Hi, we keep getting asked for a spare roller for sliding shower doors: a small wheel on its own bearing that householders can swap themselves. Two of them carry a glass panel of up to 25 kg, and we'd sell them in pairs with their screws. The wheel has to be 20 mm in diameter, because the old ones are. The track has room for a wheel up to 5 mm wide. Most tracks are aluminium with a rounded groove of 2.5 mm radius, 0.5 mm deep, but some are flat. The roller bolts to a 2 mm steel bracket through a 4.5 mm slot made for M4 screws, and the fitter slides it along the slot to set the door's height. There is 11 mm of room in front of the bracket, and nothing that turns may rub on it. Ordinary household tools must do the job.

It lives in warm water, soap, scale and bathroom cleaner. Reckon on ten passes a day of 0.7 m each, for five years. The door should move with a push under 10 N, and the rollers must take a 25 N shove across the track without coming apart or getting rough.

We'd make 200,000 rollers a year, and I want each one to cost us no more than 60 cents, screw included. We're a general small-parts maker with lathes, mills, presses, injection machines, grinding and welding. Casting, heat treatment, plating and catalogue parts come from suppliers nearby.

---

**What the door asks of one roller**

- Weight: 25 kg × 9.81 / 2 = 123 N, so I use 125 N on the tread.
- Side push: 25 N across the tread, alone or with the weight.
- Travel: 10 × 365 × 5 × 0.7 m = 12.8 km. At 62.8 mm a turn that is about 200,000 turns, so dents and rust matter more than fatigue.
- Sizes below count from the plane through the balls' centres, with the bracket behind it.

**Getting under a 10 N push**

1. **Balls, not a plain bush.** A bush round an M4 thread needs a journal of about 7 mm. At a friction of 0.25 the door would need 245 × 0.25 × 3.5/10 = 21 N, twice the limit.

2. **Our own bearing, not a catalogue one.** A 4 × 12 × 4 mm bearing would fit, but its plain bore needs a nut in front and a spacer behind. If the inner ring is itself the threaded hub and the spacer, those pieces go, which serves the 60 cents.

3. **Open sides.** Seals add pieces, width and drag. I leave the bearing open to drain and rely on water-resistant grease.

**Six balls between two shallow grooves**

4. **Six 3.175 mm balls on a 10 mm pitch circle.** The hub is 7.5 mm in diameter and the ring's bore 12.5 mm. The 2.5 mm gap holds the balls in, but with the hub pushed aside it opens to 5 mm on one side, and the balls drop through. Bunched together, they span 5 × 37° = 185° from first centre to last. I estimate that the hub can still be centred up to about 186°. Six 3.5 mm balls would span 205°, and a seventh 3.175 mm ball 222°.

5. **Groove radius 1.75 mm, play 0.02 mm.** The shoulders stand 0.34 mm high and reach 36.5° up the groove. With the play taken up sideways, the balls touch at 14°. A tighter 1.65 mm groove would start at 23°, and 0.05 mm of play also at about 23°, both nearer the shoulder. Rings are paired with graded balls to hold the play.

6. **Case-hardened 16MnCr5 rings, hardened stainless 420 balls.** With 0.02 mm of play, the lowest ball can carry the whole 125 N. I estimate a peak pressure of 3.1 GPa, or 3.4 GPa with the side push, against 4.2 GPa where a raceway dents. Only hard steel stands that.

**Holding the hub on a slotted bracket**

7. **A hub 10.75 mm long.** With its flange, it runs from 3.25 mm in front of the balls' plane to the bracket, 7.5 mm behind it. The wheel's back stays 4.75 mm off the bracket.

8. **A 7 mm hexagon, 4.5 mm long.** The fitter holds it with an M4 nut's spanner while turning the screw. Its corners are turned to 8 mm, which leaves the cage 0.1 mm all round as it passes over.

9. **M4×8 screw.** Less the bracket, the countersink and the screw's tip, about 5.3 mm of thread engages. A 6 mm screw would leave 3.3 mm, less than one diameter. At 2 N·m the clamp force is 2,000/(0.2 × 4) = 2.5 kN. Beside the upright 4.5 mm slot, the boss bears only to 2.7 mm above and below its centre, so holding it against tipping takes (125 × 7.5 + 25 × 10)/2.7 + 25 = 465 N of that. At a friction of 0.1 the boss alone resists 250 N of slip along the slot.

**A tread for two kinds of track**

10. **Polyamide 6 tyre with a 2.2 mm crown radius.** It fits inside the 2.5 mm groove and rolls quietly on aluminium. Rubber would flatten and drag; steel would wear the track. The tread is 3.5 mm wide. Tyre and ring reach 1 mm further back to cover the cage, 4.5 mm in all.

11. **Tyre moulded round the ring.** The ring carries a 16 mm knurled band with sloping flanks, which keeps the tyre from sliding off: 2% of swelling lifts it 0.16 mm, and the band is 0.5 mm high. Whether the knurl still stops a soaked tyre from turning is to be tested; if not, it must be cut deeper. The band also thickens the steel behind the groove from 0.9 to 1.4 mm.

**Keeping the balls apart**

12. **A snap-in plastic cage.** If the balls bunch, the hub can slip aside and let them out. The cage is pressed in from behind, and two claws close round each ball. Its 3.3 mm pockets leave 0.06 mm round the ball, while it clears the ring by 0.25 mm and the hub by 0.35 mm. So it rides on the balls alone. The pockets absorb about 1% of swelling. Soaked polyamide 6 grows by 2% or more, so the cage is polyamide 12, which grows by under 1%.

13. **A flange in front of the ring.** If the cage broke and the balls bunched, a plain hub could drop out, and the glass with it. So the hub ends in a flange 1 mm thick and 13.5 mm across, which can't pass the ring's 12.5 mm bore. The 0.5 mm gap behind it lets water out. With the balls lost, the hub would sink 2.5 mm in the ring. The flange's rim would then still be 0.75 mm above the wheel's lowest point, which clears the edge of a groove 0.5 mm deep. A 14 mm flange would touch it.

**Making 200,000 a year**

- **Hub:** cold headed with its hexagon and flange, then turned, drilled and tapped. A 7 mm hexagon bar can't give the 7.5 mm round neck. The through hole lets the tap run out.
- **Ring:** turned from tube and knurled. From solid 16 mm bar, the bore alone would turn 61% of the metal into chips. Its groove is shallow enough for a pointed boring tool.
- **Both steel pieces:** case hardened, given 8 µm of zinc and baked, then ground in the grooves only. Zinc left in both grooves would take 4 × 8 = 32 µm from a play of 20 µm.
- **Tyre:** injection moulded with the ring as an insert. The mould parts on the crown, so both halves draw straight, and it shuts on the ring's flat faces.
- **Cage:** injection moulded along its axis. Half-round posts from behind form the undersides of the claws' lips, so no slides are needed. They leave a notch in the bore at each pocket.
- **Bought:** 1/8 inch balls in stainless 420 and ISO 7045 M4×8 screws in stainless 304, both stock sizes.

**Closing the bearing, in order**

1. Mould the tyre round the finished ring, before there are balls or grease to spoil.
2. Put the hub into the ring from the front and push it aside.
3. Drop six balls into the crescent from behind, centre the hub and spread them 60° apart.
4. Grease both raceways, then pass the cage over the hexagon and press until all six pockets snap.
5. Spin and check the play.
6. Turn the screw in from behind until its head is 0.5 mm off the boss, and pack in pairs.

**Check against the brief**

- Diameter 20 mm: met.
- Width up to 5 mm: met, 4.5 mm for the wheel. The flange's room beside the track is to be checked (see below).
- Room of 11 mm in front of the bracket: met, 10.75 mm with the hub's flange.
- Nothing turning rubs the bracket: met, 4.75 mm clear.
- M4 screw, 2 mm bracket, 4.5 mm slot: met.
- Household tools: met, with a screwdriver and a 7 mm spanner.
- Half of a 25 kg door, rounded track: to be tested. I estimate about 60 MPa on the damp tread, which should stay elastic under a brief load. Creep under a standing door in warm water isn't in that figure; if the tread sets, it needs a stiffer plastic.
- The same on a flat track: **missed**. The tread sees about 120 MPa and takes a small set where the door stands. A flatter crown would ease that but fit the rounded groove worse. Flat tracks need a second tyre with such a crown, its radius still to be worked out, which costs a mould insert and a second pack to stock.
- 25 N across the track: to be tested. I estimate that the contact climbs to 35.8° of the 36.5° available, so a harder shove reaches the shoulders. If the test leaves the bearing rough, the shoulders must be made higher.
- Push under 10 N: to be tested.
- Five years in the wet: to be tested, with soap, scale and cleaner. The ground grooves are bare steel, and a roller that loses its grease will rust. Acid cleaner also eats the zinc. Unless grease and zinc are shown to last, the rings must change to hardened stainless steel.
- 60 cents: not costed. The threaded hub, open sides, stock balls and screw, moulded plastics and grinding of the grooves alone all serve it. The hub's flange and the cage's polyamide 12 add to the cost. Pieces, treatments and assembly must be priced before tools are ordered.

The cage has weak spots too. Its lips grip only on the hub's side, and its back ring narrows to about 1 mm² at each pocket. If it breaks, balls can be lost behind and the door sinks, though the flange keeps the wheel on the hub. A soaked cage must be tested for free running, and its lips and back ring for strength. If they give way, both must be thickened before release.

The flange stands out 1.5 mm from the wheel's front, and its rim hangs (20 − 13.5)/2 = 3.25 mm above the wheel's lowest point. A track with a higher side close to the wheel would touch it, so its room beside the track must still be checked before any roller is released.

The model below doesn't have the second tyre yet, which holds up the release only of rollers for flat tracks.

design.py (build123d, millimetres) builds the pieces and their assembly, and ends with product, the parts list, where each made piece names the folder of its shop programs. Its other words: bodies: what moves as one, the first standing still; joins: how the copies of a body hold; joints: a tree, each at 0 in the pose drawn; stops: copies that meet at the end of a range; couples: gears, screws, belts and cables; order: each copy with the way it comes from, and how far; show: about six seconds of the product at work; stands: false if it is held, hung or bolted down; mounted: what a wall, door or bench holds; comes_out: pulls right out; planet: wheels on a carrier; part_of: the larger machine; carries: the load of its use; yearly: how many are made in a year; spec: the ratings, loads, sizes and flows of such a product; turn: leaves its place by turning; aside: pushed off its place meanwhile.

FILE: design.py
"""Shower door roller: a crowned polyamide tyre on an open bearing with six balls.

Each piece is built about z, open side up, with the balls' centres at z = 0."""
from math import cos, hypot, radians, sin, tan

from build123d import *


# Tyre
TYRE_D = 20
WIDTH = 3.5  # of the tread
SIDE_D = 18.3  # where the flat side meets the crown
BACK_D = 17  # flat back, level with the ring

# Balls and raceways
BALLS = 6
BALL_D = 3.175  # 1/8 inch: the largest of which six go in with the hub aside
PITCH_D = 10
FIRST_BALL = 81  # degrees above +x
RACE_R = 1.75  # groove radius: open enough to keep the balls off the shoulders under a side load
PLAY = 0.02  # radial, on bare ground steel; held to 0.015 to 0.02 by pairing rings with graded balls

# Outer ring
RING_D = 15
RING_BORE = 12.5
RING_W = 4.5  # reaches past the tread at the back, to guard the cage
RING_CHAMFER = 0.1
BAND_D = 16  # band that keys the tyre, knurled on the lathe and drawn plain
BAND_W = 3.5  # at its foot

# Hub
HUB_D = 7.5
HUB_FACE = 3.25  # in front of the balls' centres
HUB_L = 10.75  # with the boss that keeps the wheel off the bracket
HUB_CHAMFER = 0.2
FLANGE_D = 13.5  # wider than RING_BORE: keeps the wheel on the hub if the cage breaks
FLANGE_W = 1  # leaves a gap of 0.5 to the wheel, for draining
CONE_D = 5.8
CONE_ANGLE = 82
THREAD_D = 4  # ISO metric M4 x 0.7, tapped through
THREAD_PITCH = 0.7
SINK_D = 4.4  # countersink for the screw
HEX_AF = 7  # as an ISO 4032 M4 nut: a 7 mm spanner holds the hub while the screw is turned
HEX_D = 8  # over the corners
HEX_L = 4.5  # room for the spanner between bracket and wheel
HEX_CHAMFER = 30  # degrees

# Cage
CAGE_D = 12  # leaves room to swell when wet
CAGE_BORE = 8.2  # passes over the hub's hexagon
CAGE_BACK = -2.5
DRAFT = 1
POCKET_D = 3.3
MOUTH_OFFSET = 0.45  # outward of the ball: the claws close over it toward the hub only
CLAW_TOP = 1.2
CLAW_TIP_D = 4
CLAW_ROOT_D = 4.2
CLAW_FILLET = 0.2
WEB_TOP = -0.3
PAD_D = 0.8  # ejector pads
PAD_PITCH_D = 10.8
PAD_H = 0.4
NOTCH_IN = 0.15  # inside the pitch circle: a notch in the bore frees each pocket's lips from the mould
SHUT_OFF = 3  # draft where the mould's halves meet in the notches

# Screw, ISO 7045 M4x8
SCREW_L = 8
TIP_D = 3.1
TIP_L = 0.5
CUP_D = 2.7  # hollow that thread rolling leaves in the tip
CUP_DEPTH = 0.05
HEAD_D = 8
HEAD_H = 3.1
HEAD_RIM = 1.4
RECESS = (4.4, 1, 2.2)  # cross recess: span, width, depth
HEAD_GAP = 0.5  # under the head as packed; on a bracket of 2, over 5 of thread is engaged

FACE = WIDTH / 2
RING_BACK = FACE - RING_W
BAND_H = (BAND_D - RING_D) / 2
HUB_BACK = HUB_FACE - HUB_L
HEX_BEVEL = (HEX_D - HEX_AF) / 2 * tan(radians(HEX_CHAMFER))
OUTER_RACE = (PITCH_D + BALL_D + PLAY / 2) / 2 - RACE_R  # radii of the grooves' centre lines
INNER_RACE = (PITCH_D - BALL_D - PLAY / 2) / 2 + RACE_R
SPACING = 360 / BALLS
ON_BASE = (Align.CENTER, Align.CENTER, Align.MIN)


def make_outer_ring():
    with BuildPart() as ring:
        with Locations((0, 0, FACE - RING_W / 2)):
            Cylinder(BAND_D / 2, BAND_W)
            chamfer(ring.edges().filter_by(GeomType.CIRCLE), BAND_H)
            Cylinder(RING_D / 2, RING_W)
        Hole(RING_BORE / 2)
        chamfer(ring.edges().filter_by(GeomType.CIRCLE).group_by(SortBy.RADIUS)[0], RING_CHAMFER)
        Torus(OUTER_RACE, RACE_R, mode=Mode.SUBTRACT)
    return ring.part


def make_tyre():
    with BuildPart() as tyre:
        with BuildSketch(Plane.XZ):
            with BuildLine():
                Polyline((SIDE_D / 2, FACE), (RING_D / 2, FACE), (RING_D / 2, RING_BACK), (BACK_D / 2, RING_BACK),
                         (SIDE_D / 2, -FACE))
                ThreePointArc((SIDE_D / 2, -FACE), (TYRE_D / 2, 0), (SIDE_D / 2, FACE))
            make_face()
        revolve(axis=Axis.Z)
        add(make_outer_ring(), mode=Mode.SUBTRACT)
    return tyre.part


def make_hub():
    neck = HUB_BACK + HEX_L
    with BuildPart() as hub:
        with BuildSketch(Plane.XZ):
            Polygon((0, HUB_BACK), (HEX_AF / 2, HUB_BACK), (HEX_D / 2, HUB_BACK + HEX_BEVEL),
                    (HEX_D / 2, neck - (HEX_D - HUB_D) / 2), (HUB_D / 2, neck), (HUB_D / 2, HUB_FACE - FLANGE_W),
                    (FLANGE_D / 2, HUB_FACE - FLANGE_W), (FLANGE_D / 2, HUB_FACE), (0, HUB_FACE), align=None)
        revolve(axis=Axis.Z)
        chamfer(hub.edges().sort_by(Axis.Z)[-1], HUB_CHAMFER)
        with BuildSketch(Plane.XY.offset(HUB_BACK)):
            Circle(HEX_D)
            RegularPolygon(HEX_AF / 2, 6, major_radius=False, mode=Mode.SUBTRACT)
        extrude(amount=HEX_L, mode=Mode.SUBTRACT)
        Torus(INNER_RACE, RACE_R, mode=Mode.SUBTRACT)
        with Locations((0, 0, HUB_FACE)):
            CounterSinkHole(THREAD_D / 2, CONE_D / 2, counter_sink_angle=CONE_ANGLE)
        with Locations(Location((0, 0, HUB_BACK), (180, 0, 0))):
            CounterSinkHole(THREAD_D / 2, SINK_D / 2, counter_sink_angle=CONE_ANGLE)
    return hub.part


def notch_side():
    """What lies on the hub's side of the back ring, at a pocket."""
    with BuildPart(mode=Mode.PRIVATE) as side:
        with Locations(Location((-NOTCH_IN, 0, 0), (0, -SHUT_OFF, 0))):
            Box(POCKET_D, PITCH_D, PITCH_D, align=(Align.MAX, Align.CENTER, Align.CENTER))
    return side.part


def pocket():
    """A ball's seat, with its mouth to the front and its notch to the back."""
    r = POCKET_D / 2
    with BuildPart(mode=Mode.PRIVATE) as notch:
        with BuildSketch():
            Circle(r)
        extrude(amount=CAGE_BACK, taper=-SHUT_OFF)
        add(notch_side(), mode=Mode.INTERSECT)
    with BuildPart(mode=Mode.PRIVATE) as seat:
        with BuildSketch():
            Circle(r)
            with Locations((MOUTH_OFFSET, 0)):
                Circle(hypot(r, MOUTH_OFFSET), mode=Mode.INTERSECT)
        extrude(amount=CLAW_TOP)
        Sphere(r)
        add(notch.part)
    return seat.part


def make_cage():
    seat, pockets = pocket(), PolarLocations(PITCH_D / 2, BALLS).locations
    with BuildPart() as cage:
        # Back plate, with a collar round each ball
        with Locations((0, 0, CAGE_BACK)):
            Cylinder(PITCH_D, WEB_TOP - CAGE_BACK, align=ON_BASE)
        with Locations(pockets), Locations((0, 0, WEB_TOP)):
            Cone(CLAW_ROOT_D / 2, CLAW_TIP_D / 2, CLAW_TOP - WEB_TOP, align=ON_BASE)
        web = cage.faces().filter_by(Plane.XY).sort_by(Axis.Z)[1]
        fillet([wire.edge() for wire in web.inner_wires()], CLAW_FILLET)
        # Trimmed to pass between the rings, which leaves two claws of each collar
        with BuildSketch(Plane.XY.offset(CAGE_BACK)):
            Circle(CAGE_D / 2)
            Circle(CAGE_BORE / 2, mode=Mode.SUBTRACT)
        extrude(amount=CLAW_TOP - CAGE_BACK, taper=DRAFT, mode=Mode.INTERSECT)
        with Locations(pockets):
            add(seat, mode=Mode.SUBTRACT)
        # An ejector pad on each web
        with Locations((0, 0, WEB_TOP)), PolarLocations(PAD_PITCH_D / 2, BALLS, SPACING / 2):
            Cylinder(PAD_D / 2, PAD_H, align=ON_BASE)
    return cage.part


def make_ball():
    with BuildPart() as ball:
        Sphere(BALL_D / 2)
    return ball.part


def make_screw():
    span, width, depth = RECESS
    with BuildPart() as screw:
        with BuildSketch(Plane.XZ):
            with BuildLine():
                Polyline((0, HEAD_H), (0, -SCREW_L), (TIP_D / 2, -SCREW_L), (THREAD_D / 2, TIP_L - SCREW_L),
                         (THREAD_D / 2, 0), (HEAD_D / 2, 0), (HEAD_D / 2, HEAD_RIM))
                TangentArc((0, HEAD_H), (HEAD_D / 2, HEAD_RIM), tangent=(1, 0))
            make_face()
        revolve(axis=Axis.Z)
        with Locations((0, 0, -SCREW_L)):
            Cylinder(CUP_D / 2, CUP_DEPTH, align=ON_BASE, mode=Mode.SUBTRACT)
        with BuildSketch(Plane.XZ, Plane.YZ):
            Polygon((-span / 2, HEAD_H), (-width / 2, HEAD_H - depth), (width / 2, HEAD_H - depth), (span / 2, HEAD_H), align=None)
        extrude(amount=width / 2, both=True, mode=Mode.SUBTRACT)
    return screw.part


if __name__ == "__main__":
    axle = Location((0, 0, TYRE_D / 2), (90, 0, 0))
    carrier = axle * Rot(0, 0, FIRST_BALL)
    ball = make_ball()
    assembly = Compound(children=[
        axle * make_hub(),  # Hub-1
        axle * make_outer_ring(),  # Outer ring-1
        axle * make_tyre(),  # Tyre-1
        carrier * make_cage(),  # Cage-1
        *[carrier * place * ball for place in PolarLocations(PITCH_D / 2, BALLS)],  # Ball
        axle * Location((0, 0, HUB_BACK - HEAD_GAP), (180, 0, 0)) * make_screw(),  # Screw-1
    ])


def radial(r, angle, height=0):
    """A point or a move in the plane of the balls."""
    return [r * cos(radians(angle)), 0, height + r * sin(radians(angle))]


AXLE = {"at": [0, 0, TYRE_D / 2], "axis": [0, -1, 0]}
BEHIND = [0, 1, 0]
AHEAD = [0, -1, 0]
BALL_TURN = {n + 1: (n * SPACING + 180) % 360 - 180 for n in range(BALLS)}  # each ball's angle from the first
CAGE_RATIO = (PITCH_D + BALL_D) / (2 * PITCH_D)
BALL_RATIO = (1 - CAGE_RATIO) * (PITCH_D + BALL_D) / BALL_D
GAP = (RING_BORE - HUB_D) / 2
SCREW_HOME = 360 * HEAD_GAP / THREAD_PITCH
SCREW_OUT = 360 * (HEAD_GAP - SCREW_L) / THREAD_PITCH
STEEL = "case-hardening steel 16MnCr5"
LOAD = 125  # N: half of a 25 kg door
SIDE_LOAD = 25  # N: a hand that pushes the door across its track

product = {
    "name": "Shower door roller",
    "yearly": 200000,
    "pieces": {
        "Hub": {"folder": "hub", "material": STEEL, "finish": "zinc steel"},
        "Outer ring": {"folder": "outer_ring", "material": STEEL, "finish": "zinc steel"},
        "Tyre": {"folder": "tyre", "material": "PA6", "finish": "#262425 plastic"},
        "Cage": {"folder": "cage", "material": "PA12", "finish": "#5a2a1c plastic"},
        "Ball": {"bought": f"BALL {BALL_D}", "material": "stainless steel 420", "finish": "stainless steel"},
        "Screw": {"bought": f"ISO7045 M{THREAD_D}x{SCREW_L}", "material": "stainless steel 304", "finish": "stainless steel"},
    },
    "bodies": {"hub": ["Hub-1"], "screw": ["Screw-1"], "wheel": ["Outer ring-1", "Tyre-1"], "cage": ["Cage-1"],
               **{f"ball {n}": [f"Ball-{n}"] for n in BALL_TURN}},
    # The snap only keeps the cage on the balls, which spin freely in its pockets
    "joins": [["Tyre-1", "Outer ring-1", "overmould"], *[["Cage-1", f"Ball-{n}", "snap"] for n in BALL_TURN]],
    "joints": [
        {"name": "wheel", "type": "hinge", "on": "hub", "moves": "wheel", **AXLE},
        # The screw clamps the door's bracket to the hub's boss; its head meets the boss only when no bracket is there
        {"name": "screw", "type": "screw", "on": "hub", "moves": "screw", **AXLE, "pitch": THREAD_PITCH,
         "range": [SCREW_OUT, SCREW_HOME], "comes_out": True},
        # Cage and balls have no pivots: the grooves guide the balls, and the balls carry the cage
        {"name": "cage", "type": "hinge", "on": "hub", "moves": "cage", **AXLE},
        *[{"name": f"ball {n}", "type": "hinge", "on": "cage", "moves": f"ball {n}", **AXLE,
           "at": radial(PITCH_D / 2, FIRST_BALL + turn, TYRE_D / 2)} for n, turn in BALL_TURN.items()],
    ],
    "stops": [{"joint": "screw", "at": SCREW_HOME, "between": ["Screw-1", "Hub-1"]}],
    # The door's weight presses only the lowest balls, on greased raceways; the cage takes the others along
    "couples": [
        {"follows": "cage", "drive": "wheel", "ratio": CAGE_RATIO, "between": ["Ball-1", "Hub-1"], "friction": True, "planet": True},
        *[{"follows": f"ball {n}", "drive": "wheel", "ratio": BALL_RATIO, "between": [f"Ball-{n}", "Outer ring-1"],
           "friction": True, "planet": True} for n in BALL_TURN],
    ],
    "order": [
        {"put": ["Outer ring-1"]},
        {"put": ["Tyre-1"], "from": BEHIND, "travel": RING_W},  # not slid on but injected round the ring
        {"put": ["Hub-1"], "from": AHEAD, "travel": HUB_L},
        # All six balls drop into the crescent from behind while the hub is aside; only then is it centred and are they spread
        *[{"put": [f"Ball-{n}"], "turn": {**AXLE, "angle": -BALL_TURN[n]}, "aside": {"Hub-1": radial(-GAP / 2, FIRST_BALL)},
           "path": [radial(-GAP / 4, FIRST_BALL), [0, HUB_L, 0]]} for n in sorted(BALL_TURN, key=lambda n: -abs(BALL_TURN[n]))],
        # Both raceways get a film of water-resistant grease; then the cage passes over the hexagon and snaps on
        {"put": ["Cage-1"], "from": BEHIND, "travel": HUB_L + WIDTH},
        {"put": ["Screw-1"], "from": BEHIND, "travel": SCREW_L},
    ],
    "show": [{"move": {"wheel": 720}, "seconds": 3}, {"move": {"wheel": 0}, "seconds": 3}],
    "carries": [{"on": ["Tyre-1"], "newtons": LOAD, "way": [0, 0, 1]}],
    "stands": False,
    "mounted": ["Hub-1"],
    "part_of": "sliding shower door",
    "spec": {"size": [TYRE_D, None, TYRE_D], "mates": [["Hub-1", f"M{THREAD_D}"]],
             "loads": [{"on": "Tyre-1", "newtons": LOAD, "way": [0, 0, 1], "at": [0, 0, 0]},
                       {"on": "Tyre-1", "newtons": SIDE_LOAD, "way": BEHIND, "at": [0, 0, 0]}]},
}
